**Reception robot with fever screening**

**Who needs it and why**
- Hotels, banks, clinics and office lobbies want visitors greeted, guided and checked for fever without a queue at the desk.
- The product is a humanoid service robot on wheels, with a face screen, two arms and a thermal camera.

**What it does**
- Waves, points, nods, turns toward people and shakes hands.
- Edges sideways along a counter while it faces a visitor.
- Works 8 hours on a charge and recharges itself at a dock.

**Size and mass**
- At most 750 mm wide, 600 mm deep and 1,550 mm high, arms hanging, camera fitted.
- At most 50 kg, so that two people can lift it.
- Touchscreen of at least 10 inches, its middle no higher than 1,150 mm, for wheelchair users.
- Thermal lenses at least 1,200 mm up.
- Arm reach of at least 400 mm, shoulder to fingertip. Hand payload 0.3 kg.

**Floor**
- 1 m/s on the level, ramps up to 6°, thresholds up to 20 mm.
- Indoors, dry, up to 35 °C.

**Rough handling and safety**
- A 100 N downward tug on a hanging hand, and a 50 N press anywhere on the screen.
- A 50 N level push at shoulder height must not tip it on a level floor.
- One emergency stop for everything that moves. Stopped or without power, it must stay put on a ramp, yet staff must be able to push it away.
- Children will touch it: the nodding head must not trap fingers.

**Must fit**
- The chosen thermal camera: 0.84 kg, 12 V, 5 W, three M4 threads on an 80 mm circle, lead from the middle of its foot.

**Business**
- 1,000 a year. A premium product: looks and safety come before cost, but cost still counts.
- The battery must be exchangeable through one cover.

---

**Three wheels, and what they cost in stability**

The sideways step decides the base. Two driven wheels with castors would cross thresholds better, but they have to turn the robot before it can move along a counter. Omni wheels move it any way at once. Four would need suspension to keep them all on the floor, so I take three, 120° apart, each 152 mm in diameter.

The price is a narrow triangle. The inner rollers touch the floor 204 mm from the axis, so the lines between the wheels lie only 102 mm from it. I estimate 54.0 kg in all, with the centre of mass 439 mm up. Between the wheels I therefore put three sprung castors, 1 mm off the floor and 194 mm out, each preloaded to 150 N. The robot leans 0.6° onto one, which costs 5 mm of lever. A push at shoulder height, 970 mm, can then reach (530 N × 0.097 m + 150 N × 0.092 m) / 0.97 m = 67 N. In braking, the same moment allows 65.2 / (54.0 × 0.439) = 2.75 m/s². I hold all ramps to 1.5 m/s².

On 6° the weight pulls 54.0 × 9.81 × sin 6° = 55 N. One wheel can carry two thirds of that, 2.8 N m at 76 mm radius. Accelerating uphill at 1.5 m/s² as well takes 6.9 N m. A 100 W motor with a 20:1 gearbox gives 4 N m continuously and 8 at peak, and its 150 rpm make 1.19 m/s.

A planetary gearbox doesn't lock itself, so each motor has a spring-applied brake of 0.2 N m, which is 4 N m at the wheel. If power fails at speed, the three slow the robot by at most 2.2 m/s², which the castors still bear with the arms hanging. With both level and loaded the limit is (65.2 − 2 × 5.5) / (54.0 × 0.439) = 2.29, too near on estimates, so the arms must be down at speed. A button on the back lifts the brakes while it is held, for pushing.

**One ball for head and chest**

A separate head would have to lift its 320 mm face clear of the shoulders, by about 160 mm. With the shoulders near 970 mm, where an adult holds out a hand, that puts the screen at about 1,190 mm and the camera's top at 1,560, both over the limits. So one 434 mm ball holds the 11.6 inch screen and nods about the shoulder line itself.

The arms mustn't hang on that moving shell. A 5 mm aluminium U stands inside the ball and carries two fixed hollow shafts. The shell turns on their outside, on one 6810 bearing each; the shoulder shafts turn inside, on two 6805 each. A 100 N tug at the hand loads the outer 6805 with 100 × 123.5 / 48 = 257 N, against a static rating of over 2 kN.

The U stands on two 12 mm ribs, and these on an 8 mm turning disc. The tug's 27.7 N m becomes about 1,200 N on each waist bearing, their centres 23 mm apart, against a static rating of about 6 kN. The disc's bending matters more than its strength; I estimate that the shoulder sinks 3 mm.

The ribs enter the ball through a slot. Two fixed shields lie 1.5 mm behind the shell there, and the neck's covers, 3 mm from the ball, close the way between them, so the slot offers no hole for a finger as the head nods.

**Drives of the upper body**

Waist and nod use the same 6 N m servo through 32 and 96 teeth, rated at 16 N m after losses. If all 7 kg of the head stood 150 mm off its axis, it would need 10.3 N m; a 50 N press at the screen's upper edge adds 50 × 0.072 = 3.6. The waist needs about 4 N m to bring roughly 0.8 kg m² up to 60°/s in 0.2 s.

A level arm with its payload needs about 9.81 × (1.6 × 0.10 + 0.6 × 0.27 + 0.6 × 0.40) = 5.5 N m. The same servo directly on the shoulder shaft would be almost fully loaded and would block the cable's way. Set beside it, with 32 and 64 teeth, it gives 10.5 N m and leaves the shaft hollow. The lift servo gives 10. The elbow needs about 1.5 N m and has 4; upper-arm twist and wrist have 3 each, and the twist meets the same 1.5 at worst. One 0.5 N m servo folds all four fingers, and a crossed link curls their tips. The link turns the tips 1.8 times as fast as the knuckle, so at the servo's 1 N m peak, straight fingertips press with 1 / (0.032 + 1.8 × 0.045) = 9 N.

Module 1.25 suits all these gears: 30 N m at the 60 mm pitch radius is 500 N on an 8 mm face, about 140 MPa at the tooth root and under half the yield of C45. They are hobbed from C45 and hardened at the teeth.

**Making a thousand**

A silicone mould lasts some tens of casts, so each shell would need dozens of moulds a year. I injection mould the shells in PC-ABS, mostly 2.5 to 3 mm thick with about 1° of draft. Lit parts are opal polycarbonate, and fingers and pads are EPDM. The big floor rings are filled through six nozzles, and their screw slots are 1.5 mm longer than wide, because shrinkage scatters: 0.2% of a 243 mm radius is half a millimetre.

Brackets and decks change more easily than shells and don't repay press tools at this volume, so they are laser cut and bent. Posts are sawn bar, and bearing seats are turned. Motors, servos, wheels, sensors, computers, battery and contactors are bought.

**Power, leads and the stop**

The battery holds 25.6 V × 25 Ah = 640 Wh. At a mean 78 W that lasts 8.2 hours. It hangs 82 mm through the main deck, which keeps 7 kg low.

The loom rises through the waist's 40 mm bore and between the ribs. Each arm's lead passes its hollow shoulder shaft, and slip rings take it through twist and wrist, so these two joints don't wind it up.

Cutting all power at once would slam the brakes shut at full speed. The stop button therefore kills waist, head and arms immediately, lets the wheels ramp down in 0.67 s, and cuts their supply after 1 s.

**Building and opening it**

Wheel units go onto the chassis plate first, then castors, posts, main deck and electronics. The waist follows on the top deck, then the front skirt, neck, head, arms and camera platform. The battery goes in last, from behind. The rear skirt is the service door, on six screws; the front skirt then slides off forward, once its four screws under the top deck are out. A hatch in the back of the head reaches the screen computer.

**Check against the brief**

The model that follows lacks the wider stance, the castor locks and the brake levers, and can't be released without them.

- Size: met by the model, 650 mm over the hand lamps, 548 deep over the pressure-sensitive edge, 1,401 high. The wider stance makes it about 598 deep, which leaves 1 mm at the front and 1 at the back: to be checked.
- Mass: missed. The pieces come to about 54.0 kg, the figure in the specification. A lighter base would tip sooner, so I ask the buyer whether 54.0 − 7 = 47.0 kg without the battery will do. The wider base, castor locks, brake levers and any shoulder brakes may then add no more than 50 − 47.0 = 3.0 kg, which has to be checked.
- Screen: met, 11.6 inches, middle at 1,034 mm, and about 1,066 with the head fully back.
- Thermal lenses: met, 1,351 mm, and about 1,337 nodded forward. The camera's three screws and lead have their holes.
- Reach: met, 478 mm. Payload of 0.3 kg: met by the torques above.
- Speed and 6° ramp: met by calculation; on ramps I limit it to 0.5 m/s with the arms down. Braking downhill or starting uphill at 1.5 m/s² acts like 1.5 + 9.81 × sin 6° = 2.53, close to the 2.75 above, so there I must halve it; a stop still takes 0.67 s.
- Sideways travel: met, as the omni wheels drive it any way without turning.
- Gestures: waving, nodding (±15°) and turning (±45° at the waist) are met by the joints' ranges; it points with the whole hand, since all four fingers fold together. Handshake to be tested.
- 20 mm threshold: to be tested, and doubtful. A wheel that travels along its own axle meets the edge with an 18 mm roller. I expect success only forward and square on, from about 0.7 m/s. Even then the rear wheel moves along its axle, and the two rear castors must lift it over, with 530 × 102 / (102 + 97) = 272 N of their 300. They are still on the threshold by then only if it is at least about 110 mm deep. All other crossings, and this one if the test fails, need wedges, 20 / tan 6° = 190 mm long; will the buyer lay them?
- Eight hours: to be tested. The sum gives 8.2 with a new battery, less than 3% to spare on an estimated draw. An aged one will fall short. To last until 80% of its capacity is left, it needs 8 × 78 / (0.8 × 25.6) = 30.5 Ah, about 1.5 kg more. That has nothing to spare, so the draw must be measured before the battery is chosen.
- Docking: contacts and a homing receiver are fitted; to be tested. The dock's own contacts must reach 18 mm in over the pressure-sensitive edge without touching it.
- Hand tug and screen press: the bearings and drives worked out above hold; brackets, sag and glass to be tested.
- 50 N push: met by calculation, 67 N with the arms hanging. With both held level and loaded in front, (65.2 − 2 × 5.5) / 0.97 = 56 N doesn't show it yet: a centre of mass 11 mm forward of the axis uses up the rest, so its place, head nodded, has to be worked out. With the brakes shut, a 100 N pull at the shoulders would tip it: missed there. Wheels and castors must all stand 219 mm out, which makes the robot about 548 + 2 × (219 − 194) = 598 mm deep, and the castors must lock in height with the brakes. How they lock, and how decks, rings and skirt grow with them, has to be worked out. The weight then has a lever of 219 × cos 30° − 5 = 185 mm all round, good for 530 × 0.185 / 0.97 = 101 N with the arms hanging and 2 × 5.5 / 0.97 = 11 N less with both held level. The first is to be tested, since nothing is to spare; the second, 90 N, falls short, and the depth allows no wider stance, so I ask the buyer whether it is enough.
- Stop and holding on a ramp: met by design, 2.8 N m at the wheel against the brake's 4; timing to be tested. The arms have no brakes and sink against gear drag when unpowered. How fast, and whether the shoulders need brakes against pinching, is still open and must be settled before release.
- Pushing by hand: met only while the battery has charge. The release button draws on it, so with a flat battery the brakes stay shut: missed there. Each brake needs a hand lever, pulled by a cable from the back; whether the levers find room under the battery has to be checked.
- Fingers at the neck: gaps of 1.5 mm at the shields and 3 mm at the neck's covers, to be tested with a probe.
- 35 °C without a fan: to be tested.
- Battery through one cover: met, behind the rear skirt; 164 mm wide, it passes posts 175 mm apart.
- Cost: not costed.

Two more compromises remain. With the upper arm twisted, the elbow's covers meet at 96 to 100°, so the controller stops it at 94°. And the bumper is rigid and feels nothing by itself, so a pressure-sensitive edge runs round it, stands 9 mm out past the white ring above and triggers the stop. From 1 m/s, braking 0.1 s late, the robot still runs on for 1 × 0.1 + 1 / (2 × 1.5) = 0.43 m, and sideways the arms reach a person before the edge does. The sensors must therefore see people first, and how slowly to drive near them has to be worked out.

design.py (build123d, millimetres) builds the pieces and their assembly, and ends with product, the parts list, where each made piece names the folder of its shop programs. Part 1 of 5:

FILE: design.py
import math
from bisect import bisect
from collections import defaultdict
from functools import cache
from itertools import accumulate

from build123d import *


CUT, KEEP = Mode.SUBTRACT, Mode.INTERSECT
PITCH = {2: 0.4, 3: 0.5, 4: 0.7, 5: 0.8, 6: 1.0, 12: 1.0}
CLEAR = {2: 2.4, 3: 3.4, 4: 4.5, 5: 5.5, 6: 6.6, 12: 12.5}
DOWEL, DOWEL_L, REAM, RUNNING = 3, 10, 0.02, 0.03  # a reamed hole is so much under or over its pin, and so much over if it runs on it
TIGHT, SLIP = DOWEL - REAM, DOWEL + REAM  # a dowel's two reamed holes
PULL_DOWEL = 4  # tapped, so that it can be drawn where it locks a servo into its U
# The second pin of a pair is a diamond pin. Its head bears only across the line between the two, so that their holes may be 0.09 nearer or farther apart.
DIAMOND_OVERSIZE = {DOWEL: 0.03, PULL_DOWEL: 0.04}  # its short shank is so much thicker than a dowel, so that it stays tight
DIAMOND_SHANK, DIAMOND_LAND, DIAMOND_FLANK = {DOWEL: 4, PULL_DOWEL: 3}, 0.25, 30  # the round length, the lands' share of the diameter, and the flanks' angle
DRAFT, SEAM = 1.0, 0.3  # mould draft, and the gap round a let-in trim
PAD_GAP, PAD_T = 0.03, 1.5  # glue line, and the soft pads on the arms
WALL, ARM_WALL = 3.0, 2.5
SHRINK_SLOT = 1.5  # the screw holes of the large moulded rings are so much longer than wide, for the scatter of their shrinkage
COVE, SHUT_OFF = WALL / 2, 3.5  # the radius of a moulding's inside corners, and the lean of an edge on which the mould's halves shut

# Chassis and wheel units
CHASSIS_Z, CHASSIS_T, CHASSIS_R = 33, 4, 238
WHEEL_D, WHEEL_W, WHEEL_R, WHEEL_ANGLES = 152, 38, 195, (90, 210, 330)  # WHEEL_R: the wheel's inner face
WHEEL_NOTCH = (190, 78, 6)  # from this radius, half width, corner: a wheel drops out through it
CHASSIS_BREAK = 0.3  # of the lower edges that the bumper leaves open to a hand
ROLLERS, ROLLER_D, ROLLER_L = 8, 18, 36
MOTOR_R, MOTOR_PCD, WHEEL_PCD = 148, 54, 38
GEARBOX, MOTOR, BRAKE, ENCODER = (62, 50), (57, 50), (50, 16), (46, 12)  # diameter and length of each part of a gearmotor, from its face inward
MOTOR_AT, BRAKE_AT, ENCODER_AT = accumulate(length for d, length in (GEARBOX, MOTOR, BRAKE))
BRACKET_W, BRACKET_FOOT, BRACKET_T = 90, 62, 5
FOOT_HOLES = [(r, y) for r in (96, 128) for y in (-36, 36)]
SMALL_BEARING, LARGE_BEARING = (25, 37, 7), (50, 65, 7)  # 6805 and 6810
WHEEL_SPAN, SHOULDER_SPAN, WAIST_SPAN, FLOAT = 31, 55, 30, 0.1  # over each pair of bearings, and its end play in the housing
# Between the wheels three sprung castors stand just clear of the floor. Each bears 150 N before it gives, and rises over a 20 step or the foot of a ramp.
CASTOR_D, CASTOR_W, CASTOR_R, CASTOR_ANGLES = 100, 26, 194, (30, 150, 270)
CASTOR_GAP, CASTOR_TRAVEL, CASTOR_TOWER, CASTOR_SLOT = 1, 20, (22, 75), 15  # the towers hold its springs; half the width of its slot
CASTOR_SLOT_END = (142, 4)  # its radius and corner
CASTOR_SCREWS = [(x, y) for x in (-26, 26) for y in (-24, 24)]
INLET_R, INLET_D = 76, 80  # for cooling air
DRIVER, DRIVER_R, DRIVER_SIDES = (80, 44, 26), 155, (62, -62, 62)  # each lies beside a castor, its screws inside the bumper's flange
BUMPER_SCREW_R, BUMPER_ANGLES = 227, [a + b for a in CASTOR_ANGLES for b in (-25, 25)]

# Frame and what it carries
POST = 15
LOW_POSTS = [(x, y) for x in (-96, 96) for y in (-125, 125)]
HIGH_POSTS = [(x, y) for x in (-95, 95) for y in (-95, 95)]
DECK_Z, DECK_T, DECK_R = 196, 4, 255  # the top face
TOP_Z, TOP_T, TOP_R = 637, 6, 180
DECK_WAYS, WAY_D = [(-150, 125), (150, 125), (-125, -140)], 36  # cable holes
BATTERY, STRAP_W, STRAP_T, STRAP_FOOT = (250, 164, 130), 60, 2, 100
BATTERY_PLACE = Pos(0, 5.5) * Rot(0, 0, 90)  # it lies fore and aft, and passes between the rear posts
BATTERY_SINK, BATTERY_PLUG, TRAY_W = 82, (108, -62), 120  # it hangs through the deck in a tray, 5 above the motors
FOAM, FOAM_GAP = (50, 25, 5), 3.5  # squeezed by 30%
BOARD, BOARD_Y, BOARD_LIFT, BOARD_T = (150, 80), 176, 8, 1.6
BOARD_HOLES = [(x, y) for x in (-70, 0, 70) for y in (-35, 35)]
BRANCHES = ("wheel 1", "wheel 2", "wheel 3", "waist", "head", "right arm", "left arm")  # each has its own fuse and plug
TERMINALS = {**{name: (-62 + 15.5 * k, 1) for k, name in enumerate(BRANCHES)}, "battery": (62, 12), "servo contactors": (44, 12), "wheel contactors": (-56, 33),
             "data": (-56, -27), "gauge": (-39, -27), "safety": (-24, -27), "converter": (-10, -27), "switch": (12, -27), "socket": (47, -27), "dock": (60, -27)}
CONTACTOR, SAFETY = (40, 40, 46), (90, 50, 23)
CONTACTORS = [(203, 57, 0), (198, 27, 90), (198, 153, 90), (203, 123, 0)]  # radius, azimuth, turn: two in series for the servos, and two for the wheels
NAVIGATOR, NAVIGATOR_Y = (140, 84, 42), -176
CONVERTER, HUB, SIDE_X = (100, 60, 30), (90, 56, 20), 180
SHELF_Z, SHELF_T, SHELF_R, SHELF_HOLE_Z = 540, 2, 210, 520
LIDAR_Y, DEPTH_Y, SONAR_R, SONAR_ANGLES = -144, -194, 186, (240, 300)

# Skirt, hem and bumper
SKIRT = [(260.5, 213), (255.5, 300), (245.5, 400), (233, 480), (218, 550), (203, 600), (187, 640)]
SKIRT_HOLE_R, SKIRT_SCREW_R, SKIRT_ANGLES = 163, 172, (35, 72, 108, 145)
INSERT, INSERT_ANGLES = (5, 4), (190, 220, 320, 350)  # the front half is screwed on from under the deck, and slides off forward
SKIRT_LAP, LAP_PLAY = (5, 628), 0.1  # the halves overlap so far, up to this height
SEAM_PLATE, SEAM_Z, SEAM_IN, SEAM_SCREWS = (40, 14, 3), 238, 3.9, (-14, 14)  # a plate across each seam ties them together at the foot
LUG_W, LUG_SHEET, LUG_Z, LUG_IN, LUG_SCREWS = 12, 4, 613, 3.4, [(144, 0), (158, 0)]  # four lugs hold the rear half, which is the service door
WINDOW, WINDOW_Z, LEDGE = (262, 70), 570, 1.5
WINDOW_PORTS = [(0, 586, 52, 18, 5), (0, 553, 66, 16, 5), (-101, 570, 38, 16, 8), (101, 570, 38, 16, 8)]  # lidar, depth camera and two sonars
WINDOW_FRAME = (80, 58, 9)  # a groove runs round the two middle ports
REAR_PORTS = {"stop": (90, 610, 22.5), "switch": (78, 500, 19.5), "release": (90, 500, 16.5), "socket": (102, 500, 16.5), "sonar": (90, 320, 18.5), "beacon": (90, 260, 18.5)}  # azimuth, height, hole
VENT_Z = range(380, 440, 12)
HEM_TOP, HEM_FOOT, HEM_R = (261.5, 196), (265, 89), 236
HEM_SCREW_R, HEM_ANGLES = 243, range(15, 375, 60)
BAND_Z, BAND_H, BAND_X, BAND_ANGLES, BAND_PORT = 158, 43, 253, (210, 240, 270, 300, 330), (44, 22)
BAND_END = 72  # its ends are blunt, and so are those of its recess
BAND_WINDOW_END = 90
# Hem and light ring are gated on the faces with which they lie on each other; each has dimples that clear the other's vestiges.
GATE_R, GATES, GATE_WELL = 251, 6, (8, 0.8)
# The floor sensors look out and down. They see a drop 430 beyond the hem, and 460 or more ahead of any wheel; a stop from 1 m/s at 1.5 m/s2, 0.1 s late, takes 430.
CLIFF_FRONT, CLIFF_PORT, CLIFF_TILT = (225, 315), (52, 29), 30
CLIFF_REAR, CLIFF_HOLE = (20, 65, 115, 160), 22
CLIFF_ANGLES = CLIFF_REAR + CLIFF_FRONT
DOCK, SONAR_BACK = (90, 26), 238
GLOW = [(236, 199), (259.8, 199), (259.5, 213), (257.1, 213, 0.3), (256.9, 217), (255.6, 217), (255.3, 202, COVE), (236, 202)]
BUMPER = [(214, 30), (247.5, 30), (250.5, 35), (256, 96), (253, 96), (247.7, 36.5, 2 * COVE), (245.6, 33, 2 * COVE), (214, 33)]  # it is screwed on from below
SAFETY_EDGE, EDGE_LEAD = [(250.98, 40), (274, 40, 12), (274, 80, 12), (254.59, 80)], (43, 60)  # the soft edge glued round the bumper, and the azimuth and height of its lead

# Gears and body servos
MODULE, PINION, SHOULDER_GEAR, RING_GEAR, BACKLASH, FACE_W = 1.25, 32, 64, 96, 0.06, 8
RING_MESH, SHOULDER_MESH = MODULE * (PINION + RING_GEAR) / 2, MODULE * (PINION + SHOULDER_GEAR) / 2
RING_BORE, RING_PCD, RING_T, PINION_T, PINION_WEB = 74, 88, 10, 10, 6.5
RING_SEAT = RING_BORE / 2 - 0.04
SERVO_W, SERVO_L, SERVO_OUT, SERVO_PCD = 48, 62, 8, 20
SERVO_FACE = [(x, y) for x in (-18, 18) for y in (-18, 18)]
SERVO_SIDE = [(x, z) for x in (-14, 14) for z in (-18, -50)]
FACE_DOWELS, SIDE_DOWELS = [(-20, -8), (20, 8)], [(0, -14), (0, -54)]
# A mesh binds when its centres are 0.15 short. Dowels in servo face and bearing housing set those of waist and nod within 0.12.
# Each swing servo lies on a shim, picked from 0.6 to 1.4 in steps of 0.1 until its centres are within 0.05 (0.08 to 0.15 of backlash by feeler gauge).
SWING_RANGE, SWING_PIN, SWING_PIN_R = (-45, 180), (6, 16), 22  # a spring pin in the gear meets the frame 3 degrees past each end

# Waist and neck
WAIST_PCD, DISC_Z, DISC_T = 83, 651, 8
SPIDER = [(12, -163, 6), (12, -80, 15), (60, -62, 30), (80, -12, 15), (134, -12, 10), (134, 12, 10), (80, 12, 15), (66, 70, 30), (54, 164, 12)]  # the turning disc's right half
STOP_R, STOP_ANGLE = 156, 53  # its front arm meets a post 2 degrees past each end of the range, so that no hand can twist the loom off
WAIST_RING = [(187, 642), (172, 677), (168, 680), (146, 680), (139, 673), (112, 673)]
TRIM_ARC, TRIM_PROUD = (186, 354), 0.5  # the silver band ends at the neck's feet
RING_SCREWS, RING_RESTS = [(-122, 0), (122, 0)], [(0, -122), (-46, 114), (46, 114)]
DISH_R, DISH_Z, DISH_TOP = 137.5, 673, 699
RIB_X, RIB_T, RIB_BACK = 26, 12, 161
RIB_TOE, RIB_FOOT, RIB_HEAD, RIB_COVER = 62, (112, 153), (44, 92), (730, 790)  # screw places
RIB_SOLE, FRAME_Z = 12, 880  # the height of its foot, which reaches in to the waist's hub, and of its top
RIB_NOSE = 84
RIB_TOP = [(112, FRAME_Z), (32, FRAME_Z), (32, 864, 4), (RIB_NOSE, 838, 8), (RIB_NOSE, 794, 2), (128, 806, 3)]
DISC_TOP = DISC_Z + DISC_T
RIB_LEG = [(136, 730, 100), (146, 690, 20), (146, DISC_TOP + RIB_SOLE, 5), (52, DISC_TOP + RIB_SOLE, 3), (52, DISC_TOP), (RIB_BACK, DISC_TOP), (RIB_BACK, 812, 20)]
NECK_Y, NECK_Z, NECK_LEAN, NECK_WALL = -15, 680.5, 32, 2.5
NECK_OUT = [(670, 173, 184), (710, 158, 186), (750, 154, 188), (790, 158, 193), (830, 166, 201), (870, 172, 210), (910, 176, 219)]  # z, half width, depth
NECK_IN = [(670, 149, 162), (710, 143, 152), (750, 141, 144), (790, 143, 140), (830, 147, 137)]
NECK_LIP = [(-170, 815), (0, 876, 190), (170, 815)]  # seen from the back: it leaves the upper edge a land of 0.8
NECK_BOSSES, NECK_BOSS_Y = [(x, z) for x in (-80, 80) for z in (715, 770)], 128

# Head: its own z is the face's normal, and its y runs up the face
AXIS_Z, HEAD_R, TILT = 970, 217, 26
FACE_R, FACE_W0, FACE_T, RIM_T, RIM_W, RIM_TILT = 160, 146, 2, 2.2, 130, 2.7
SCREEN, SCREEN_BODY, EYE_V = (257, 144), (266, 158), 140
GLASS_T = 1.1  # one pane lies over mask, screen and camera, flush with the rim
CHIN, CHIN_ANGLE = (58, 23), 60
VENTS, VENT_PITCH, VENT = 10, 6, (2.7, 16)
FACE_GATE, SPRUE_HOLE = (0, -110), 8  # the sprue is drilled out, so that the face panel lies flat
EAR_DROP, EAR_HOLE = 15, 108
EAR = [(100, 207), (118, 202), (121, 198), (140, 120)]  # radius, x
EAR_SAG, EAR_BLEND = 18, 15  # the boss spreads downward at its root, and blends into the ball
EAR_DISC, EAR_CONE = [(106, 207), (76, 216)], (75, 37, 236, 33)  # cone: foot radius, top radius, top x, hole radius; 1.5 clear of the fork and 2 of the shoulder
EAR_SPIGOT, EAR_KEY = (1.6, 2.5), (2, 5)  # a ring on the disc centres the cone, and a rib in the cone clocks it in the ring's notch
EAR_WELLS = [(-58, -35), (58, -35), (0, -77)]
CREST, CREST_Y, CREST_RADII, CREST_DRAFT = (150, 118), 24, (HEAD_R, 235, 244), 8
NECK_SLOT = (76, -160, 4)  # width, from, to
HEAD_LAP, HEAD_ARCS = 4, [(38, 85), (95, 142), (230, 260), (280, 310)]  # the rear half's tongue, between ears, post and sound slots
SHIELD, SHIELD_R, SHIELD_ANGLE = (92, 128, 8), 210, 23  # two fixed shields lie close behind that slot, so that no finger gets in as the head nods
SHIELD_SEAT, SHIELD_SCREW = 196, 48
LOW_SHIELD, LOW_LUG, LOW_SCREW_Z = (92, 121, 8, 0, 62), (16, 3, 7), 803  # its lugs are screwed to the ribs' noses from the open front
LOW_WEB = (40, 1.5)  # length and thickness
HATCH, HATCH_HOLE, HATCH_V, HATCH_LEDGE = (192, 112, 20), (150, 100, 12), 70, 1.3  # the screen computer and its plugs are reached through it
HATCH_SCREWS, HATCH_SEAT = [(-85, HATCH_V), (85, HATCH_V)], -176

# Inside the head
FRAME_T, FRAME_BEND, CHEEK_X, FRAME_BACK, FRAME_LIP = 5, 1.5, 150, 112, (130, 126, 28)  # the lip stiffens the floor: half its length, its place, its height
TIE, TIE_AT = 12, (66, 32)  # the square bar that closes the frame's U; a driver passes on either side of it to the ribs' screws
FIXED_PCD, PIVOT_X, PLATE_X, PLATE_T, EAR_T = 61, 172, 165, 3, 4
SWING_FACE_X, SHAFT_X, SHAFT_PCD = 124, (143, 227), 18.5
CRADLE_W, CRADLE_TOP, CRADLE_SHELF = 121, 116, 126  # front face, where it bends back, the shelf's far end
CRADLE_SCREWS = [(v, 78) for v in (-25, 25)]
SHELL_BOSSES = [(x, v) for x in (-75, 75) for v in (-94, 94)]
SCREEN_HOLES = [(x, v) for x in (-20, 20) for v in (-87, 87)]  # under the face panel, so that the screen comes out to the front
TAB_W, TAB_HOLES = -95, [(180, -14), (180, 14)]
TABLET, TABLET_V, SPEAKER, SPEAKER_AT, SPEAKER_CONE = (120, 80, 22), 25, (64, 34, 26), (17.5, 14), 26
SPEAKER_SEAT = 5  # from a speaker's face back to its lugs
DUCT, DUCT_MOUTH, DUCT_WALL, DUCT_TAPE, BAFFLE = (88, 92, 6), (66, 32, 3), 2, 1.5, 201  # the speakers' faces lie so far from the head's middle

# Camera platform: its own zero lies on top of the posts
PLATFORM_Z, SIDE_POST, REAR_POST_Y, POST_D, REAR_POST_D = 1238, (92, -14), 105, 12, 18
PLATFORM = [(0, -68, 300), (158, -22, 24), (0, 175, 45), (-158, -22, 24)]
CROWN_R, CROWN_Y, CROWN_Z, TRAY_DEPTH, LID_T = 720, 30, 39, 17, 3.5
PLINTH_Y, PLINTH = 30, (78, 65, 63)  # radius at foot and top, height
TRAY_BLEND, TRAY_SLEEVE = 6, (23.5, 9)  # the rounding of the tray's lower edge, and the step of its boss round the rear post
LID_SCREWS, LID_FLOOR = [(-87, 14), (87, 14), (0, 130)], 26
CAMERA_R, CAMERA_PCD = 50, 80

# Arms: x runs down the hanging arm, y outward, z to the front
SHOULDER_X, UPPER_L, FORE_L = 277, 205, 124
BALL_R, BALL_NECK, BALL_END, BALL_SLOT = 45, 34, -39, 22.5
BALL_NECK_WALL = 1.8  # it clears the fork's corners
UPPER = [(24, -23, 30, -24, 24, 2.6), (36, -30, 34, -28, 28, 2.6), (48, -34, 37, -32, 32, 2.6), (64, -39, 37, -35, 35, 2.6), (110, -39, 36, -36, 36, 2.6), (186, -38, 36, -36, 36, 2.5)]
ELBOW_R, ELBOW_FLAT, ELBOW_TOP = 32, 23, -42.5
FORE = [(-30, -38, 37, -31, 31, 3.2), (-5, -42, 42, -34, 34, 3.4), (20, -43, 43, -35, 35, 3.4), (65, -43, 43, -36, 36, 3), (95, -40, 40, -35, 35, 2.6), (130, -34, 35, -34, 34, 2.2)]
UPPER_PAD, FORE_PAD = (62, 132, 44), (-12, 104)
CAP_D, LINE = 30, (1.6, 0.6)  # the round caps on shoulder and elbow, and the width and depth of their seams: they are moulded with their covers
CREASE = [(50, 24), (74, -26)]  # it slants across the top of each upper arm
UPPER_FILM = (66, 17, 4, 97, 12.5)  # length, width, corner, middle
FORE_FILM, FILM_WINDOW = [(3, -15, 4), (26, -24, 4), (92, -24, 4)], (42, 32, 6, 53)  # half its outline, and its window round the bosses
ARM_LAP, BALL_ARC = 1.5, (157, 216)  # each front cover's tongue
LAP_SPANS = {"upper": [(-1, 52, 150), (1, 52, 170)], "fore": [(-1, 84, 120), (1, -18, 120)], "hand": [(-1, 5, 50), (1, 5, 50)]}  # side, from, to
SHEET, STEEL, PLAY = 3, 4, 0.2  # aluminium arm brackets; shoulder fork and thumb core; how much wider a U is than what it slides over
U_PLAY = 0.6  # the same for the brackets over lift and elbow servo, whose bent width scatters by 0.55; the rear leg's screws draw it shut
FORK_W, ARM_BAR, FORK_TIP, UPPER_TIP, FORE_TIP = 30, 32, 13, 45, -13  # widths of their flat bar, and where their legs end
LIFT_SERVO, ELBOW_SERVO, FINGER_SERVO = (20, 62, 21, 23), (17, 32, 16, 24), (10, 32, 15, 17)  # half width, length from the axis, half depth, half span over the discs
TWIST_SERVO, TWIST_OUT, HORN_D, HORN_PCD = (32, 34, 46), 5.5, 24, 17
SPIGOT, TWIST_BORE = 10, 8  # the hollow output centres its bracket and lines the cable's way
PLUG, BIG_PLUG = 7, 9  # round keyed plugs: the small one passes every bore of the arms and the rear post
ELBOW_OUTLET, ELBOW_SOCKETS = 35, (-4, 4)  # the plugs to wrist and fingers stand out of the servo's round end, at this angle to the arm
SLIP_RING, SLIP_FLANGE, SLIP_SCREWS = (7.9, 18), (9, 22, 2), [(0, -8.5), (0, 8.5)]  # one in each twist servo's bore takes the lead through the joint
TWIST_SOCKET, FILM_SOCKETS = 11.5, [(-12, 11), (12, 11)]
TWIST_FACE = [(x, y) for x in (-11, 11) for y in (-13, 13)]
FORK_HOLES, FORK_DOWELS = [(x, z) for x in (-9, 9) for z in (-14, 14)], [(0, -15), (0, 15)]
LIFT_DOWELS = [(50, -11), (50, 11)]
LIFT_HOLES, SADDLE_HOLES, ELBOW_HOLES = [(56, -9), (56, 9)], [(-26, -9), (-26, 9)], [(-14.5, -10), (-14.5, 10)]
SADDLE_X = 43.5  # from the elbow up to the twist servo's disc
# Screws from inside for the front cover, and from outside for the rear one; they stand beside the leads. Both forearm covers are screwed on from outside, under their pads.
COVER_SCREWS = {"ball": ([(-8, -27), (8, -27)], [(0, -32), (0, -19)]), "upper": ([(x, y) for x in (68, 98) for y in (-10.5, 10.5)], [(83, -9), (83, 9)]), "fore": ([], [(53, -8), (53, 8)])}

# Hands: x runs down from the wrist, z out of the back of the hand
HAND = [(-4, -34, 34, -35, 35, 2.1), (15, -34, 34, -32, 37, 2.3), (35, -37, 37, -27, 41, 2.7), (55, -39, 39, -17, 43, 3.2), (72, -39, 39, -5, 45, 3.6), (92, -37, 37, 10, 45, 3.6)]
HAND_SLOPE, KNUCKLE = 0.3, (72, 27)
LAMP_X, LAMP_Z, LAMP_D = 48, 45.5, (42, 46, 53)  # hole, lens, ring
FINGER_PITCH, FINGER_T, FINGER_TIPS = 15, 19, (72, 77, 77, 72)
FINGER_JOINT, FINGER_BARREL, FINGER_GAP = 32, 8.5, 0.4  # from the knuckle to the middle joint, that joint's radius, and the gap round it
# A link crosses from a pin under the knuckle to a pin over the middle joint, so that the fingertips curl 65 degrees more as the fingers fold 70, and close on the palm.
FINGER_CRANKS = (5.2, 245), (5.5, 135)  # radius and angle of those two pins
LINK, FINGER_PIN, FINGER_SHEET = (5, 1.5), (2, 8), 2
THUMB_ROOT, THUMB_TIP, THUMB_D, THUMB_HEEL = (48, 24, 14), (124, 58, -6), 21, 20  # its rubber begins at the heel
TANG, CORE_FOOT, CORE_SCREWS = (52, 5), (21, 10), [(-16, 0), (-6.5, 0)]  # length and width of the steel inside the thumb, and of its foot on the hand frame
HAND_BOSSES, HAND_WELLS, HAND_HOLES = [(15, -15), (15, 15)], [(30, -12), (30, 12)], [(48, -8), (48, 8)]

HEAD = Pos(0, 0, AXIS_Z) * Rot(90 - TILT, 0, 0)
FRONT = Rot(90, 0, 0)  # x across, y up, z toward the viewer
REAR = Rot(0, 0, 180) * FRONT
SIDE = Plane.YZ.location  # x backward, y up, z to the right
FLIP = Rot(180, 0, 0)


# ---------------------------------------------------------------- sketches and plain bodies

def polar(r, angle):
    return r * math.cos(math.radians(angle)), r * math.sin(math.radians(angle))


def circle_of(pcd, count, first=45):
    return [polar(pcd / 2, first + 360 * k / count) for k in range(count)]


def oblong(w, h, r=0, x=0, y=0):
    return [(x - w / 2, y - h / 2, r), (x + w / 2, y - h / 2, r), (x + w / 2, y + h / 2, r), (x - w / 2, y + h / 2, r)]


def outline(corners, z=0, grow=0):
    """A closed wire through corners (x, y) or (x, y, radius), moved outward by grow."""
    points = [Vector(c[0], c[1], z) for c in corners]
    hand = math.copysign(1, sum(a.cross(b).Z for a, b in zip(points, points[1:] + points[:1])))
    stations = []
    for k, p in enumerate(points):
        a, b = (p - points[k - 1]).normalized(), (points[(k + 1) % len(points)] - p).normalized()
        turn = math.atan2(a.cross(b).Z, a.dot(b))
        p = p + Vector(a.Y + b.Y, -a.X - b.X) * (hand * grow / (1 + a.dot(b)))
        r = corners[k][2] + grow * hand * math.copysign(1, turn) if len(corners[k]) > 2 and corners[k][2] else 0
        reach = r * math.tan(abs(turn) / 2)
        stations.append((p - a * reach, p + (b - a).normalized() * r * (1 / math.cos(turn / 2) - 1), p + b * reach) if r else (p, p, p))
    edges = []
    for (start, middle, end), following in zip(stations, stations[1:] + stations[:1]):
        if (end - start).length > 1e-6:
            edges.append(Edge.make_three_point_arc(start, middle, end))
        if (following[0] - end).length > 1e-6:
            edges.append(Edge.make_line(end, following[0]))
    return Wire(edges)


def prism(corners, z0, z1, draft=0, grow=0):
    """An outline drawn from z0 to z1; it widens on the way by the draft angle."""
    if not draft:
        return Solid.extrude(Face(outline(corners, z0, grow)), (0, 0, z1 - z0))
    return Solid.make_loft([outline(corners, z0, grow), outline(corners, z1, grow + abs(z1 - z0) * math.tan(math.radians(draft)))], ruled=True)


def peg(d, z0, z1, x=0, y=0, draft=0):
    """A round of diameter d at z0; it widens toward z1 by the draft angle."""
    plane, h = Plane((x, y, z0), x_dir=(1, 0, 0), z_dir=(0, 0, z1 - z0)), abs(z1 - z0)
    return Solid.make_cone(d / 2, d / 2 + h * math.tan(math.radians(draft)), h, plane) if draft else Solid.make_cylinder(d / 2, h, plane)


def block(x0, x1, y0, y1, z0, z1):
    return Solid.make_box(abs(x1 - x0), abs(y1 - y0), abs(z1 - z0), Plane((min(x0, x1), min(y0, y1), min(z0, z1))))


def globe(r):
    return Solid.make_sphere(r, angle1=-90, angle2=90)


def zone(r, low=-66, high=66):
    """The slice of a ball between two latitudes."""
    arc = [(x, 0, z) for x, z in (polar(r, low + (high - low) * k / 24) for k in range(25))]
    ends = [arc[-1], (0, 0, arc[-1][2]), (0, 0, arc[0][2]), arc[0]]
    edges = [Edge.make_spline(arc, [(-z, 0, x) for x, y, z in (arc[0], arc[-1])]), *(Edge.make_line(a, b) for a, b in zip(ends, ends[1:]) if math.dist(a, b) > 1e-6)]
    return Solid.revolve(Face(Wire(edges)), 360, Axis.Z)


def holes(d, places, z0=-50, z1=50):
    return [peg(d, z0, z1, x, y) for x, y in places]


def radial(corners):
    """The half section (radius, z) of a round piece."""
    return Plane.XZ * Face(outline(corners))


def spun(corners):
    return Solid.revolve(radial(corners), 360, Axis.Z)


def blended(corners):
    """The half section of a large moulded ring, its rounds drawn as splines."""
    blend = lambda e: Edge.make_spline([e @ 0, e @ 0.5, e @ 1], [e % 0, e % 1]) if e.geom_type == GeomType.CIRCLE else e
    return Plane.XZ * Face(Wire([blend(e) for e in outline(corners).edges()]))


def broken(profile):
    """A turned profile, in which a third number at a corner is its chamfer."""
    out = []
    for k, (r, z, *size) in enumerate(profile):
        for other in (profile[k - 1], profile[(k + 1) % len(profile)]) if size else ():
            step = size[0] / math.dist((r, z), other[:2])
            out.append((round(r + (other[0] - r) * step, 3), round(z + (other[1] - z) * step, 3)))
        out += [] if size else [(r, z)]
    return out


def blind_tap(m, depth):
    """A tapped hole from z = 0 downward, with its deeper tap drill and point."""
    core, floor = (m - PITCH[m]) / 2, -depth - 3 * PITCH[m]
    return spun([(0, 0), (m / 2, 0), (m / 2, -depth), (core, -depth), (core, floor), (0, floor - core * math.tan(math.radians(31)))])


def blind_ream(d, depth):
    """A reamed hole from z = 0 downward, with the drill's point."""
    return spun([(0, 0), (d / 2, 0), (d / 2, -depth), (0, -depth - d / 2 * math.tan(math.radians(31)))])


def sector(r, a0, a1, z0, z1):
    """A slice of a disc between two azimuths."""
    return Solid.make_cylinder(r, abs(z1 - z0), Plane((0, 0, min(z0, z1)), x_dir=(*polar(1, a0), 0), z_dir=(0, 0, 1)), a1 - a0)


def round_lap(r, wall, arcs, z0, z1, tongue):
    """Arcs of a tongue on the inner half of a round rim, or of the rebate that takes it."""
    outer, inner = (r - wall / 2 - LAP_PLAY / 2, r - wall + LAP_PLAY) if tongue else (r - wall / 2 + LAP_PLAY / 2, r - wall - 1)
    spare = 0 if tongue else math.degrees(SEAM / r)
    return [sector(outer, a0 - spare, a1 + spare, z0, z1) - peg(2 * inner, -50, 50) for a0, a1 in arcs]


def strip(line, t, radius=1):
    """The section of bent sheet along its middle line, with an inside radius of so many thicknesses."""
    points, sides = [Vector(*p) for p in line], []
    for hand in (1, -1):
        side = []
        for k, p in enumerate(points):
            a = (p - points[k - 1] if k else points[1] - p).normalized()
            b = (points[k + 1] - p).normalized() if k + 1 < len(points) else a
            q, turn = p + Vector(a.Y + b.Y, -a.X - b.X) * (hand * t / 2 / (1 + a.dot(b))), a.cross(b).Z * hand
            side.append((q.X, q.Y, 0 if abs(turn) < 1e-6 else (radius + 1) * t if turn > 0 else radius * t))
        sides.append(side)
    return Face(outline(sides[0] + sides[1][::-1]))


def under(line, t):
    """The line that lies t inside an open profile (on its left)."""
    points, out = [Vector(*p) for p in line], []
    for k, p in enumerate(points):
        a = (p - points[k - 1] if k else points[1] - p).normalized()
        b = (points[k + 1] - p).normalized() if k + 1 < len(points) else a
        q = p - Vector(a.Y + b.Y, -a.X - b.X) * (t / (1 + a.dot(b)))
        out.append((q.X, q.Y))
    return out


def teeth(count):
    """The outline of a spur gear, 20 degrees, with a tooth on +x."""
    pitch, alpha = MODULE * count / 2, math.radians(20)
    base, root, tip = pitch * math.cos(alpha), pitch - 1.25 * MODULE, pitch + MODULE
    half = lambda r: math.degrees((math.pi * MODULE / 2 - BACKLASH) / 2 / pitch + math.tan(alpha) - alpha - math.tan(p := math.acos(min(base / r, 1))) + p)
    low, step, edges = pitch - MODULE, 360 / count, []
    foot = half(low) + math.degrees(0.25 * MODULE / root)
    for k in range(count):
        at = lambda r, angle: polar(r, k * step + angle)
        for hand in (-1, 1):
            edges.append(Edge.make_line(at(root, hand * foot), at(low, hand * half(low))))
            edges.append(Edge.make_three_point_arc(*(at(r, hand * half(r)) for r in (low, pitch, tip))))
        edges += [Edge.make_line(at(tip, -half(tip)), at(tip, half(tip))), Edge.make_line(at(root, foot), at(root, step - foot))]
    return Face(Wire(edges))


def well(x, y, floor, side, m, t=ARM_WALL, reach=60):
    """A screw well that opens to one side: its boss, and its pocket with the screw hole."""
    bore = 2 * m + 1
    return peg(bore + 3.2, floor, floor + side * reach, x, y, DRAFT), [peg(bore, floor + side * t, floor + side * (reach + 5), x, y, DRAFT), peg(CLEAR[m], floor - side * 0.5, floor + side * (t + 1), x, y, DRAFT)]


def ring_slots(r, angles, z0, z1, draft=0):
    """Radial slots for the M4 screws of a large moulded ring."""
    return [Rot(0, 0, a) * prism(oblong(CLEAR[4] + SHRINK_SLOT, CLEAR[4], CLEAR[4] / 2, r), z0, z1, draft) for a in angles]


def gate_wells(points, z, side):
    """Dimples in a face at z that looks to that side, which clear the gates of what lies on it."""
    d, deep = GATE_WELL
    return [peg(d, z - side * deep, z + side * 0.5, x, y, 30) for x, y in points]


def boss(x, y, seat, end, d=2.9):
    """A boss for a thread-forming screw, from its seat toward the wall, and its pilot hole."""
    side = math.copysign(1, end - seat)
    return peg(2.1 * d, seat, end + side * 8, x, y, DRAFT), peg(0.8 * d + 0.02 * abs(end - seat) / 2, seat - side * 0.5, end, x, y, -0.6)


# ---------------------------------------------------------------- lofted limbs

def limb_section(x, y0, y1, z0, z1, n, mid, slope, side):
    """The outline across X at x: y0 to y1 wide at height mid, z0 to z1 high. n: 2 an ellipse, 3 full, 6 nearly square; (above, below) if they differ. Both halves lean in from mid by slope, the draft."""
    y, half, edges = (y0 + y1) / 2, (y1 - y0) / 2, []
    for high, power in zip((z1 - mid, z0 - mid), n if isinstance(n, tuple) else (n, n)):
        if abs(high) < 1e-6:
            edges.append(Edge.make_line((x, y1, mid), (x, y0, mid)))
            continue
        lean = min(slope * abs(high), 0.6 * half)
        turns = [k * math.pi / 400 for k in range(401)]
        rise = [abs(math.sin(t)) ** (2 / power) if 0 < k < 400 else 0 for k, t in enumerate(turns)]
        fine = [Vector(x, y + (half - lean * r) * math.copysign(abs(math.cos(t)) ** (2 / power), math.cos(t)), mid + high * r) for t, r in zip(turns, rise)]
        run = [0, *accumulate((b - a).length for a, b in zip(fine, fine[1:]))]
        spots = [(bisect(run, s := run[-1] * k / 12) - 1, s) for k in range(1, 12)]
        points = [fine[0], *(fine[i] + (fine[i + 1] - fine[i]) * ((s - run[i]) / (run[i + 1] - run[i])) for i, s in spots), fine[-1]]
        ways = [Vector(0, -lean, way * high).normalized() * (run[-1] / 12) for way in (1, -1)]
        edges.append(Edge.make_spline(points, ways, parameters=list(range(13)), scale=False))
    return Wire([edges[side < 0], Edge.make_line((x, y0, mid), (x, y1, mid))] if side else edges)


def even(rows):
    """Rows at even steps, on curves that pass through the given ones and never overshoot them: a loft through uneven sections bulges."""
    flat = [(*r[:5], *(r[5] if isinstance(r[5], tuple) else (r[5], r[5])), r[6]) for r in rows]
    steps = [math.hypot(b[0] - a[0], max(abs(v - u) for u, v in zip(a[1:5], b[1:5]))) for a, b in zip(flat, flat[1:])]
    rates = [[(v - u) / h for u, v in zip(a, b)] for a, b, h in zip(flat, flat[1:], steps)]
    slopes = [rates[0], *([2 * p * q / (p + q) if p * q > 0 else 0 for p, q in zip(a, b)] for a, b in zip(rates, rates[1:])), rates[-1]]
    out, count = [], 14
    for i in range(count):
        s, k = i * sum(steps) / (count - 1), 0
        while k < len(steps) - 1 and s > steps[k]:
            s, k = s - steps[k], k + 1
        t, h = s / steps[k], steps[k]
        r = [(1 + 2 * t) * (1 - t) ** 2 * a + t * (1 - t) ** 2 * h * p + t * t * (3 - 2 * t) * b + t * t * (t - 1) * h * q for a, b, p, q in zip(flat[k], flat[k + 1], slopes[k], slopes[k + 1])]
        out.append((*r[:5], (r[5], r[6]), r[7]))
    return out


def limb(rows, wall=0.0, side=0, slope=0.0):
    """A smooth solid along X through rows (x, y0, y1, z0, z1, n), parted on z = slope * x. With wall: the room inside. side 1 or -1 gives one half; a room reaches 1 past the parting."""
    rows = [(*r, slope * r[0]) for r in rows]
    if wall:
        lean = lambda k, i: (rows[min(k + 1, len(rows) - 1)][i] - rows[max(k - 1, 0)][i]) / (rows[min(k + 1, len(rows) - 1)][0] - rows[max(k - 1, 0)][0])
        rows = [(r[0], *(r[i] + wall * math.hypot(1, lean(k, i)) * (1 if i % 2 else -1) for i in range(1, 5)), r[5], r[6] - side) for k, r in enumerate(rows)]
    return Solid.make_loft([limb_section(*r, math.tan(math.radians(1.5)), side) for r in even(rows)])


# ---------------------------------------------------------------- chassis and wheel units

def wheel_notches(z0, z1):
    r, half, corner = WHEEL_NOTCH
    return [Rot(0, 0, a) * prism([(r, -half, corner), (260, -half), (260, half), (r, half, corner)], z0, z1) & peg(491, z0, z1) for a in WHEEL_ANGLES]


def ears(size):
    """The screw places of a bought box with a lug at each end."""
    return [(-size[0] / 2 - 7, 0), (size[0] / 2 + 7, 0)]


def spots(place, points):
    return [tuple((place * Pos(*p)).position)[:2] for p in points]


def around(r, angle, z=0):
    """A place on a radius, with its x along the rim and its y pointing outward."""
    return Rot(0, 0, angle - 90) * Pos(0, r, z)


CASTOR_PLACES = [around(CASTOR_R, a) for a in CASTOR_ANGLES]
DRIVER_PLACES = [around(DRIVER_R, a) * Pos(side, 0) * Rot(0, 0, math.copysign(90, -side)) for a, side in zip(CASTOR_ANGLES, DRIVER_SIDES)]


def castor_slots(half, z0, z1):
    r, corner = CASTOR_SLOT_END
    return [place * prism(oblong(2 * half, 120, corner, 0, r + 60 - CASTOR_R), z0, z1) & peg(491, z0, z1) for place in CASTOR_PLACES]


def make_chassis_plate():
    with BuildPart() as p:
        with BuildSketch():
            Circle(CHASSIS_R)
            with PolarLocations(INLET_R, 3, CASTOR_ANGLES[0]):
                Circle(INLET_D / 2, mode=CUT)
        extrude(amount=CHASSIS_T)
        add(wheel_notches(-1, 9) + castor_slots(CASTOR_SLOT, -1, 9), mode=CUT)
        add(holes(CLEAR[5], [q for a in WHEEL_ANGLES for q in spots(Rot(0, 0, a), FOOT_HOLES)]) + holes(CLEAR[6], LOW_POSTS), mode=CUT)
        add(holes(4, [polar(BUMPER_SCREW_R, a) for a in BUMPER_ANGLES] + [q for place in DRIVER_PLACES for q in spots(place, ears(DRIVER))]), mode=CUT)
        add(holes(4, [q for place in CASTOR_PLACES for q in spots(place, CASTOR_SCREWS)]), mode=CUT)
    return p.part


AXLE_H = WHEEL_D / 2 - CHASSIS_Z - CHASSIS_T


def make_wheel_bracket():
    t = BRACKET_T
    with BuildPart() as p:
        extrude(FRONT * strip([(-BRACKET_FOOT, t / 2), (t / 2, t / 2), (t / 2, AXLE_H + 34)], t), BRACKET_W / 2, both=True)
        add(SIDE * prism([(-45, -1), (45, -1), (45, AXLE_H, 10), (24, AXLE_H + 33, 10), (-24, AXLE_H + 33, 10), (-45, AXLE_H, 10)], -99, 99, grow=0.5), mode=KEEP)
        add(holes(5, [(r - MOTOR_R, y) for r, y in FOOT_HOLES]), mode=CUT)
        add([SIDE * Pos(0, AXLE_H) * h for h in [peg(34.2, -9, 9), *holes(CLEAR[4], circle_of(MOTOR_PCD, 4), -9, 9)]], mode=CUT)
    return p.part


SEAT, BORE = SMALL_BEARING[0] / 2 + 0.005, SMALL_BEARING[1] / 2 + 0.01  # k5 and H7: the outer rings slide, so that no press force passes through the balls
BIG_SEAT, BIG_BORE = LARGE_BEARING[0] / 2 + 0.005, LARGE_BEARING[1] / 2 + 0.01
PIVOT_BORE = LARGE_BEARING[1] / 2 - 0.01  # N7, for the head's single bearings
BIG_LIP = LARGE_BEARING[1] / 2 - 2  # the shoulder that the outer ring stands on
WHEEL_HOUSING = broken([(BORE, 0, 0.5), (31, 0, 0.5), (31, 6, 0.5), (22.5, 6), (22.5, WHEEL_SPAN + 3, 0.5), (17, WHEEL_SPAN + 3, 0.3), (17, WHEEL_SPAN + FLOAT), (BORE, WHEEL_SPAN + FLOAT)])
WHEEL_FACE = WHEEL_R - MOTOR_R - BRACKET_T
WHEEL_SHAFT = broken([(6, -4.5, 0.3), (SEAT, -4.5, 0.5), (SEAT, WHEEL_SPAN), (14.2, WHEEL_SPAN), (14.2, WHEEL_FACE - 6), (23, WHEEL_FACE - 6, 0.5), (23, WHEEL_FACE, 0.5), (9.98, WHEEL_FACE), (9.98, WHEEL_FACE + 3, 0.5), (6, WHEEL_FACE + 3, 0.3)])
WHEEL_GROOVE, KEYWAY = (23.9, -1.3, 0), (4, 7.8)  # for a DIN 471 ring of 25, and a DIN 6885 key of 4 x 4


def groove(d, z0, z1):
    return spun([(d / 2, z0), (d / 2 + 5, z0), (d / 2 + 5, z1), (d / 2, z1)])


def make_wheel_housing():
    with BuildPart() as p:
        revolve(radial(WHEEL_HOUSING), Axis.Z)
        add(holes(CLEAR[4], circle_of(MOTOR_PCD, 4)), mode=CUT)
    return p.part


def make_wheel_shaft():
    with BuildPart() as p:
        revolve(radial(WHEEL_SHAFT), Axis.Z)
        add([groove(*WHEEL_GROOVE), block(0, KEYWAY[1], -KEYWAY[0] / 2, KEYWAY[0] / 2, -9, 60), *holes(4, circle_of(WHEEL_PCD, 4))], mode=CUT)
    return p.part


def spacer_profile(bearing, span):
    """It lies between the inner rings."""
    r, length = bearing[0] / 2 + 0.1, span - 2 * bearing[2]
    return broken([(r, 0, 0.3), (r + 1.7, 0), (r + 1.7, length), (r, length, 0.3)])


def bearing_spacer(bearing, span):
    with BuildPart() as p:
        revolve(radial(spacer_profile(bearing, span)), Axis.Z)
    return p.part


def make_wheel_spacer():
    return bearing_spacer(SMALL_BEARING, WHEEL_SPAN)


def make_shoulder_spacer():
    return bearing_spacer(SMALL_BEARING, SHOULDER_SPAN)


def make_waist_spacer():
    return bearing_spacer(LARGE_BEARING, WAIST_SPAN)


# ---------------------------------------------------------------- frame

LOW_POST_L, HIGH_POST_L = DECK_Z - DECK_T - CHASSIS_Z - CHASSIS_T, TOP_Z - TOP_T - DECK_Z
BAND_SCREWS, DOCK_SCREWS = [(-12, 226), (12, 226)], [(-30, 226), (30, 226)]
STRAP_SCREWS, TRAY_SCREWS = ([(s * x, y) for s in (-1, 1) for y in (-STRAP_FOOT, STRAP_FOOT)] for x in (18, 48))

DECK_WINDOWS = [(0, NAVIGATOR_Y, 100, 50), (0, BOARD_Y, 120, 50), (SIDE_X, 0, 36, 70), (-SIDE_X, 0, 36, 70)]  # for cooling air
BATTERY_ROOM = BATTERY[0] + 2, BATTERY[1] + 2
DECK_BOXES = {"Navigation computer": (Pos(0, NAVIGATOR_Y), NAVIGATOR), "Converter": (around(SIDE_X, 0), CONVERTER), "Sensor hub": (around(SIDE_X, 180), HUB), "Safety relay": (around(188, 318), SAFETY)}
CONTACTOR_PLACES = [around(r, a) * Rot(0, 0, turn) for r, a, turn in CONTACTORS]
HUNG_SCREWS = DOCK_SCREWS + [q for a in BAND_ANGLES + CLIFF_ANGLES for q in spots(around(0, a), BAND_SCREWS)]


def frame_post(length, cross=None, side=POST, m=6):
    with BuildPart() as p:
        with BuildSketch():
            Rectangle(side, side)
        extrude(amount=length)
        add([Pos(0, 0, length) * blind_tap(m, 2.5 * m), FLIP * blind_tap(m, 2.5 * m)], mode=CUT)
        if cross:
            add(Pos(0, 0, cross) * FRONT * peg(4, -POST, POST), mode=CUT)
    return p.part


def make_low_post():
    return frame_post(LOW_POST_L)


def make_high_post():
    return frame_post(HIGH_POST_L, SHELF_HOLE_Z - DECK_Z)


def make_main_deck():
    (x, y), tray = (size / 2 for size in BATTERY_ROOM), (TRAY_W / 2 + 2, BATTERY_ROOM[1] / 2 + 2 * STRAP_T)
    quarter = [(x, y, 2), (tray[0], y, 1.5), (*tray, 1.5)]  # of the battery's opening, whose ends hold it fore and aft
    half = quarter + [(-u, v, r) for u, v, r in quarter[::-1]]
    with BuildPart() as p:
        with BuildSketch():
            Circle(DECK_R)
            with Locations(*DECK_WAYS):
                Circle(WAY_D / 2, mode=CUT)
            for x, y, w, d in DECK_WINDOWS:
                with Locations((x, y)):
                    RectangleRounded(w, d, 15, mode=CUT)
        extrude(amount=DECK_T)
        add(BATTERY_PLACE * prism(half + [(-u, -v, r) for u, v, r in half], -1, DECK_T + 1), mode=CUT)
        add(holes(CLEAR[6], LOW_POSTS + HIGH_POSTS) + holes(4.2, spots(Pos(0, BOARD_Y), BOARD_HOLES)), mode=CUT)
        add(holes(CLEAR[3], HUNG_SCREWS) + holes(4, [q for place in CONTACTOR_PLACES for q in spots(place, ears(CONTACTOR))]), mode=CUT)
        add(holes(4, spots(BATTERY_PLACE, STRAP_SCREWS + TRAY_SCREWS) + [polar(HEM_SCREW_R, a) for a in HEM_ANGLES] + [q for place, size in DECK_BOXES.values() for q in spots(place, ears(size))]), mode=CUT)
    return p.part


def hat(width, height, screws):
    """A strip with two feet on z = 0, bent round the battery; height is that of its middle line."""
    y, t = (BATTERY_ROOM[1] + STRAP_T) / 2, STRAP_T
    with BuildPart() as p:
        extrude(SIDE * strip([(-STRAP_FOOT - 9, t / 2), (-y, t / 2), (-y, height), (y, height), (y, t / 2), (STRAP_FOOT + 9, t / 2)], t), width / 2, both=True)
        add(holes(CLEAR[4], screws), mode=CUT)
    return p.part


STRAP_H = BATTERY[2] - BATTERY_SINK + FOAM_GAP - STRAP_T  # inside; its feet stand on the tray's


def make_battery_tray():
    return hat(TRAY_W, -BATTERY_SINK - STRAP_T / 2, STRAP_SCREWS + TRAY_SCREWS)


def make_battery_strap():
    return hat(STRAP_W, STRAP_H + STRAP_T / 2, STRAP_SCREWS)


SHELF_BACK = HIGH_POSTS[0][1] - POST / 2
LIDAR_SCREWS, DEPTH_SCREWS, SONAR_SCREWS = circle_of(56, 4), [(-22, 0), (22, 0)], [(-9, 0), (9, 0)]


def make_sensor_shelf():
    t = SHELF_T
    with BuildPart() as p:
        extrude(SIDE * strip([(SHELF_BACK - t / 2, -30), (SHELF_BACK - t / 2, -t / 2), (-SHELF_R - 5, -t / 2)], t), 120, both=True)
        add(prism([(-120, -90), (-120, -168, 8), (-42, -SHELF_R + 2, 8), (42, -SHELF_R + 2, 8), (120, -168, 8), (120, -90)], -50, 9), mode=KEEP)
        add(holes(CLEAR[3], spots(Pos(0, LIDAR_Y), LIDAR_SCREWS) + spots(Pos(0, DEPTH_Y), DEPTH_SCREWS) + [q for a in SONAR_ANGLES for q in spots(around(SONAR_R, a), SONAR_SCREWS)]), mode=CUT)
        add([FRONT * peg(CLEAR[4], 90, 115, x, SHELF_HOLE_Z - SHELF_Z) for x, y in HIGH_POSTS if y < 0], mode=CUT)
    return p.part


def make_power_board():
    with BuildPart() as p:
        with BuildSketch():
            Rectangle(*BOARD)
            with Locations(*BOARD_HOLES):
                Circle(1.6, mode=CUT)
        extrude(amount=BOARD_T)
    return p.part


WAIST_STOPS = [polar(STOP_R, 270 + s * STOP_ANGLE) for s in (1, -1)]
SKIRT_SCREWS = [polar(SKIRT_SCREW_R, a) for a in INSERT_ANGLES]
WAIST_DOWELS = circle_of(WAIST_PCD, 2, 0)
LUG_FIXINGS = [q for a in SKIRT_ANGLES for q in spots(Rot(0, 0, a), LUG_SCREWS)]


def make_top_deck():
    with BuildPart() as p:
        with BuildSketch():
            Circle(TOP_R)
            Circle(BIG_LIP, mode=CUT)
            with Locations((0, RING_MESH)):
                Circle(16, mode=CUT)
            with Locations((-115, 0), (115, 0), (0, -115)):
                Circle(28, mode=CUT)
        extrude(amount=TOP_T)
        add(holes(CLEAR[6], HIGH_POSTS) + holes(CLEAR[4], SKIRT_SCREWS + circle_of(WAIST_PCD, 4) + spots(Pos(0, RING_MESH), SERVO_FACE)) + holes(4, LUG_FIXINGS + WAIST_STOPS), mode=CUT)
        add(holes(TIGHT, WAIST_DOWELS + spots(Pos(0, RING_MESH), FACE_DOWELS)), mode=CUT)
    return p.part


# ---------------------------------------------------------------- skirt, hem and bumper

@cache
def bell(inset=0.0):
    """The skirt as a solid, or the room that lies inset inside it."""
    line = [(r - inset * 1.03, z) for r, z in SKIRT[:-1]] + [(SKIRT[-1][0] - inset * 0.7, SKIRT[-1][1] - inset)]
    foot = line[0][1] - (2 if inset > 0 else 0)
    with BuildPart() as p:
        with BuildSketch(Plane.XZ):
            with BuildLine():
                Spline(*line)
                Polyline(line[-1], (0, line[-1][1]), (0, foot), *([(line[0][0], foot)] if inset > 0 else []), line[0])
            make_face()
            if inset == WALL:
                fillet(vertices().sort_by_distance((*line[-1], 0))[0], COVE)
        revolve(axis=Axis.Z)
    return p.part


def skirt_lap(tongue):
    """The front half's tongue on the inner half of the wall, or the rear half's rebate."""
    reach, top = SKIRT_LAP
    if tongue:
        return block(-300, 300, -1, reach, SKIRT[0][1], top) & bell((WALL + LAP_PLAY) / 2)
    return block(-300, 300, -1, reach + SEAM, 0, top + SEAM) & bell((WALL - LAP_PLAY) / 2)


def window_prism(grow=0, reach=340):
    return FRONT * prism(oblong(*WINDOW, WINDOW[1] / 2, 0, WINDOW_Z), 145, reach, 0.6, grow)


def rear_vents():
    """Air outlets in the back of the skirt."""
    return [REAR * prism(oblong(36, 5, 2.5, x, z), 222, 256, 0.6) for z in VENT_Z for x in (-42, 0, 42)]


def on_skirt(angle, z):
    """A place on the skirt, with z square to its outside."""
    curve = Edge.make_spline([(0, r, h) for r, h in SKIRT])
    u = min((k / 400 for k in range(401)), key=lambda u: abs(curve.position_at(u).Z - z))
    return Rot(0, 0, angle - 90) * Plane(curve.position_at(u), x_dir=(-1, 0, 0), z_dir=curve.tangent_at(u).cross(Vector(1, 0, 0))).location


def rear_port(name):
    return on_skirt(*REAR_PORTS[name][:2])


def seam_place(s):
    """Inside a side seam: the outer face of its plate, with x running backward."""
    return on_skirt(90 - 90 * s, SEAM_Z) * Rot(0, 0, 90 - 90 * s) * Pos(0, 0, -SEAM_IN)


def seam_holes(side):
    return [(seam_place(s) * Pos(SEAM_SCREWS[side > 0], 0, SEAM_IN - 0.2), CLEAR[4]) for s in (1, -1)]


def rear_holes():
    """Places and diameters: the ports, and the door's six screws."""
    return [(on_skirt(angle, z), d) for angle, z, d in [*REAR_PORTS.values(), *((a, LUG_Z, CLEAR[4]) for a in SKIRT_ANGLES)]] + seam_holes(1)


def drilled(ports):
    return [place * peg(d, -8, 8) for place, d in ports]


def make_skirt_lug():
    t, wall = LUG_SHEET, on_skirt(0, LUG_Z) * Pos(0, 0, -LUG_IN - LUG_SHEET / 2)
    end, up, z = (wall * Pos(0, -7)).position, Plane(wall).y_dir, TOP_Z - TOP_T - t / 2
    knee = end + up * ((z - end.Z) / up.Z)
    with BuildPart() as p:
        extrude(FRONT * strip([(LUG_SCREWS[0][0] - 7, z), (knee.X, z), (end.X, end.Z)], t), LUG_W / 2, both=True)
        add([wall * peg(4, -t, t), *holes(CLEAR[4], LUG_SCREWS, z - t, z + t)], mode=CUT)
    return p.part


def make_seam_plate():
    w, h, t = SEAM_PLATE
    with BuildPart() as p:
        with BuildSketch():
            RectangleRounded(w, h, 3)
        extrude(amount=-t)
        add(holes(4, [(x, 0) for x in SEAM_SCREWS]), mode=CUT)
    return p.part


def skirt_half(side, *cuts):
    top = SKIRT[-1][1]
    with BuildPart() as p:
        add(bell())
        add(block(-300, 300, side * SEAM / 2, side * 300, 0, 700), mode=KEEP)
        if side < 0:
            add(skirt_lap(True))
            add([peg(2 * INSERT[0], top + 1.4, top - 1, x, y, DRAFT) for x, y in SKIRT_SCREWS])
        for cut in (bell(WALL), peg(2 * SKIRT_HOLE_R, top - 4, top + 5, draft=DRAFT), *cuts):
            add(cut, mode=CUT)
    return p.part


def skirt_front_moulding(*cuts):
    return skirt_half(-1, [window_prism() - bell(LEDGE), window_prism(-6)], holes(INSERT[0], SKIRT_SCREWS, TOP_Z - 1, TOP_Z + 9), *cuts)


def skirt_rear_moulding(*cuts):
    return skirt_half(1, skirt_lap(False), rear_vents(), *cuts)


def make_skirt_front():
    return skirt_front_moulding(drilled(seam_holes(-1)))


def make_skirt_rear():
    return skirt_rear_moulding(*drilled(rear_holes()))


def window_ports():
    """The first is only a shallow recess: the lidar looks through the pane, which passes infrared."""
    recess, *through = [FRONT * prism(oblong(w, h, r, x, z), 165, 240, 0.6) for x, z, w, h, r in WINDOW_PORTS]
    frame = [FRONT * prism(oblong(*WINDOW_FRAME, 0, WINDOW_Z), 195, 230, s * 0.6, s * 0.8) for s in (1, -1)]
    return [recess - bell(0.1), frame[0] - frame[1] - bell(0.1), *through]


def make_sensor_window():
    with BuildPart() as p:
        add(window_prism(-SEAM))
        add(bell(-0.5), mode=KEEP)
        add(bell(LEDGE), mode=CUT)
        add(window_ports(), mode=CUT)
    return p.part


def hem_body(inset=0.0):
    (r0, z0), (r1, z1) = HEM_FOOT, HEM_TOP
    radius = lambda z: r0 - inset + (r1 - r0) * (z - z0) / (z1 - z0)
    foot, top = z0 - (2 if inset > 0 else 0), z1 + WALL - inset
    cove = COVE if inset == WALL else 0
    return Solid.revolve(blended([(0, foot), (radius(foot), foot), (radius(top - 3), top - 3, cove), (radius(top - 3) - 1.7, top, cove), (0, top)]), 360, Axis.Z)


def band_prism(grow=0, reach=340):
    h = BAND_H / 2
    end = [(BAND_X - 9, -h, 9), (BAND_X, -h / 2.4, 9), (BAND_X, h / 2.4, 9), (BAND_X - 9, h, 9)]
    return FRONT * Pos(0, BAND_Z) * prism(end + [(-x, -y, r) for x, y, r in end], 50, reach, 0.6, grow)


def band_room(grow=0, end=BAND_END - SEAM):
    """The band's outline, cut off square at both ends, so that the hem keeps no feather edge."""
    return band_prism(grow) - block(-300, 300, -end, 0, 0, 300)


HEM_GATES, GLOW_GATES = (circle_of(2 * GATE_R, GATES, first) for first in (0, 180 / GATES))


def hem_holes():
    z = HEM_TOP[1]
    return [peg(2 * HEM_R, z + WALL, z - 1, draft=DRAFT), *ring_slots(HEM_SCREW_R, HEM_ANGLES, z - 1, z + 9, DRAFT)]


def dock_prism(reach=340):
    return REAR * prism(oblong(*DOCK, 8, 0, BAND_Z), 245, reach, 0.6)


def hem_ports():
    """Holes for the floor sensors at the sides and the back."""
    return [(around(HEM_TOP[0], a, BAND_Z - 4) * REAR, CLIFF_HOLE) for a in CLIFF_REAR]


def hem_moulding(*cuts):
    with BuildPart() as p:
        add(hem_body())
        add([hem_body(WALL), *hem_holes(), *gate_wells(GLOW_GATES, HEM_TOP[1] + WALL, 1)], mode=CUT)
        add([band_room() - hem_body(LEDGE), band_room(-6, BAND_WINDOW_END), dock_prism(), *cuts], mode=CUT)
    return p.part


def make_hem():
    return hem_moulding(*drilled(hem_ports()))


def band_ports():
    """Five oval ports for the sonars, and two rectangular ones for the front floor sensors."""
    r, ports = HEM_TOP[0], []
    for a in BAND_ANGLES + CLIFF_FRONT:
        (w, h), (x, y) = BAND_PORT if a in BAND_ANGLES else CLIFF_PORT, polar(r, a)
        across = w * abs(y) / r
        ports.append(FRONT * prism(oblong(across, h, min(across, h) / 2 - 1 if a in BAND_ANGLES else 2, x, BAND_Z), -y - 26, 300, 0.6))
    return ports


def make_sensor_band():
    with BuildPart() as p:
        add(band_room(-SEAM, BAND_END))
        add(hem_body(-0.6), mode=KEEP)
        add([hem_body(LEDGE), *band_ports()], mode=CUT)
    return p.part


def make_light_ring():
    with BuildPart() as p:
        revolve(blended(GLOW), Axis.Z)
        add(ring_slots(HEM_SCREW_R, HEM_ANGLES, 190, 205) + gate_wells(HEM_GATES, GLOW[0][1], -1), mode=CUT)
    return p.part


def make_bumper():
    with BuildPart() as p:
        revolve(radial(BUMPER), Axis.Z)
        add(wheel_notches(29, 34) + castor_slots(CASTOR_SCREWS[-1][0] + 6, 29, 34) + ring_slots(BUMPER_SCREW_R, BUMPER_ANGLES, 29, 34), mode=CUT)
        add(drilled([(around(250, *EDGE_LEAD) * REAR, 5)]), mode=CUT)
    return p.part


# ---------------------------------------------------------------- gears, waist and neck

def blank_radius(count):
    return MODULE * (count + 2) / 2


PINION_BLANK = broken([(5, 0, 0.3), (blank_radius(PINION), 0), (blank_radius(PINION), PINION_T), (14, PINION_T, 0.3), (14, PINION_WEB), (5, PINION_WEB)])
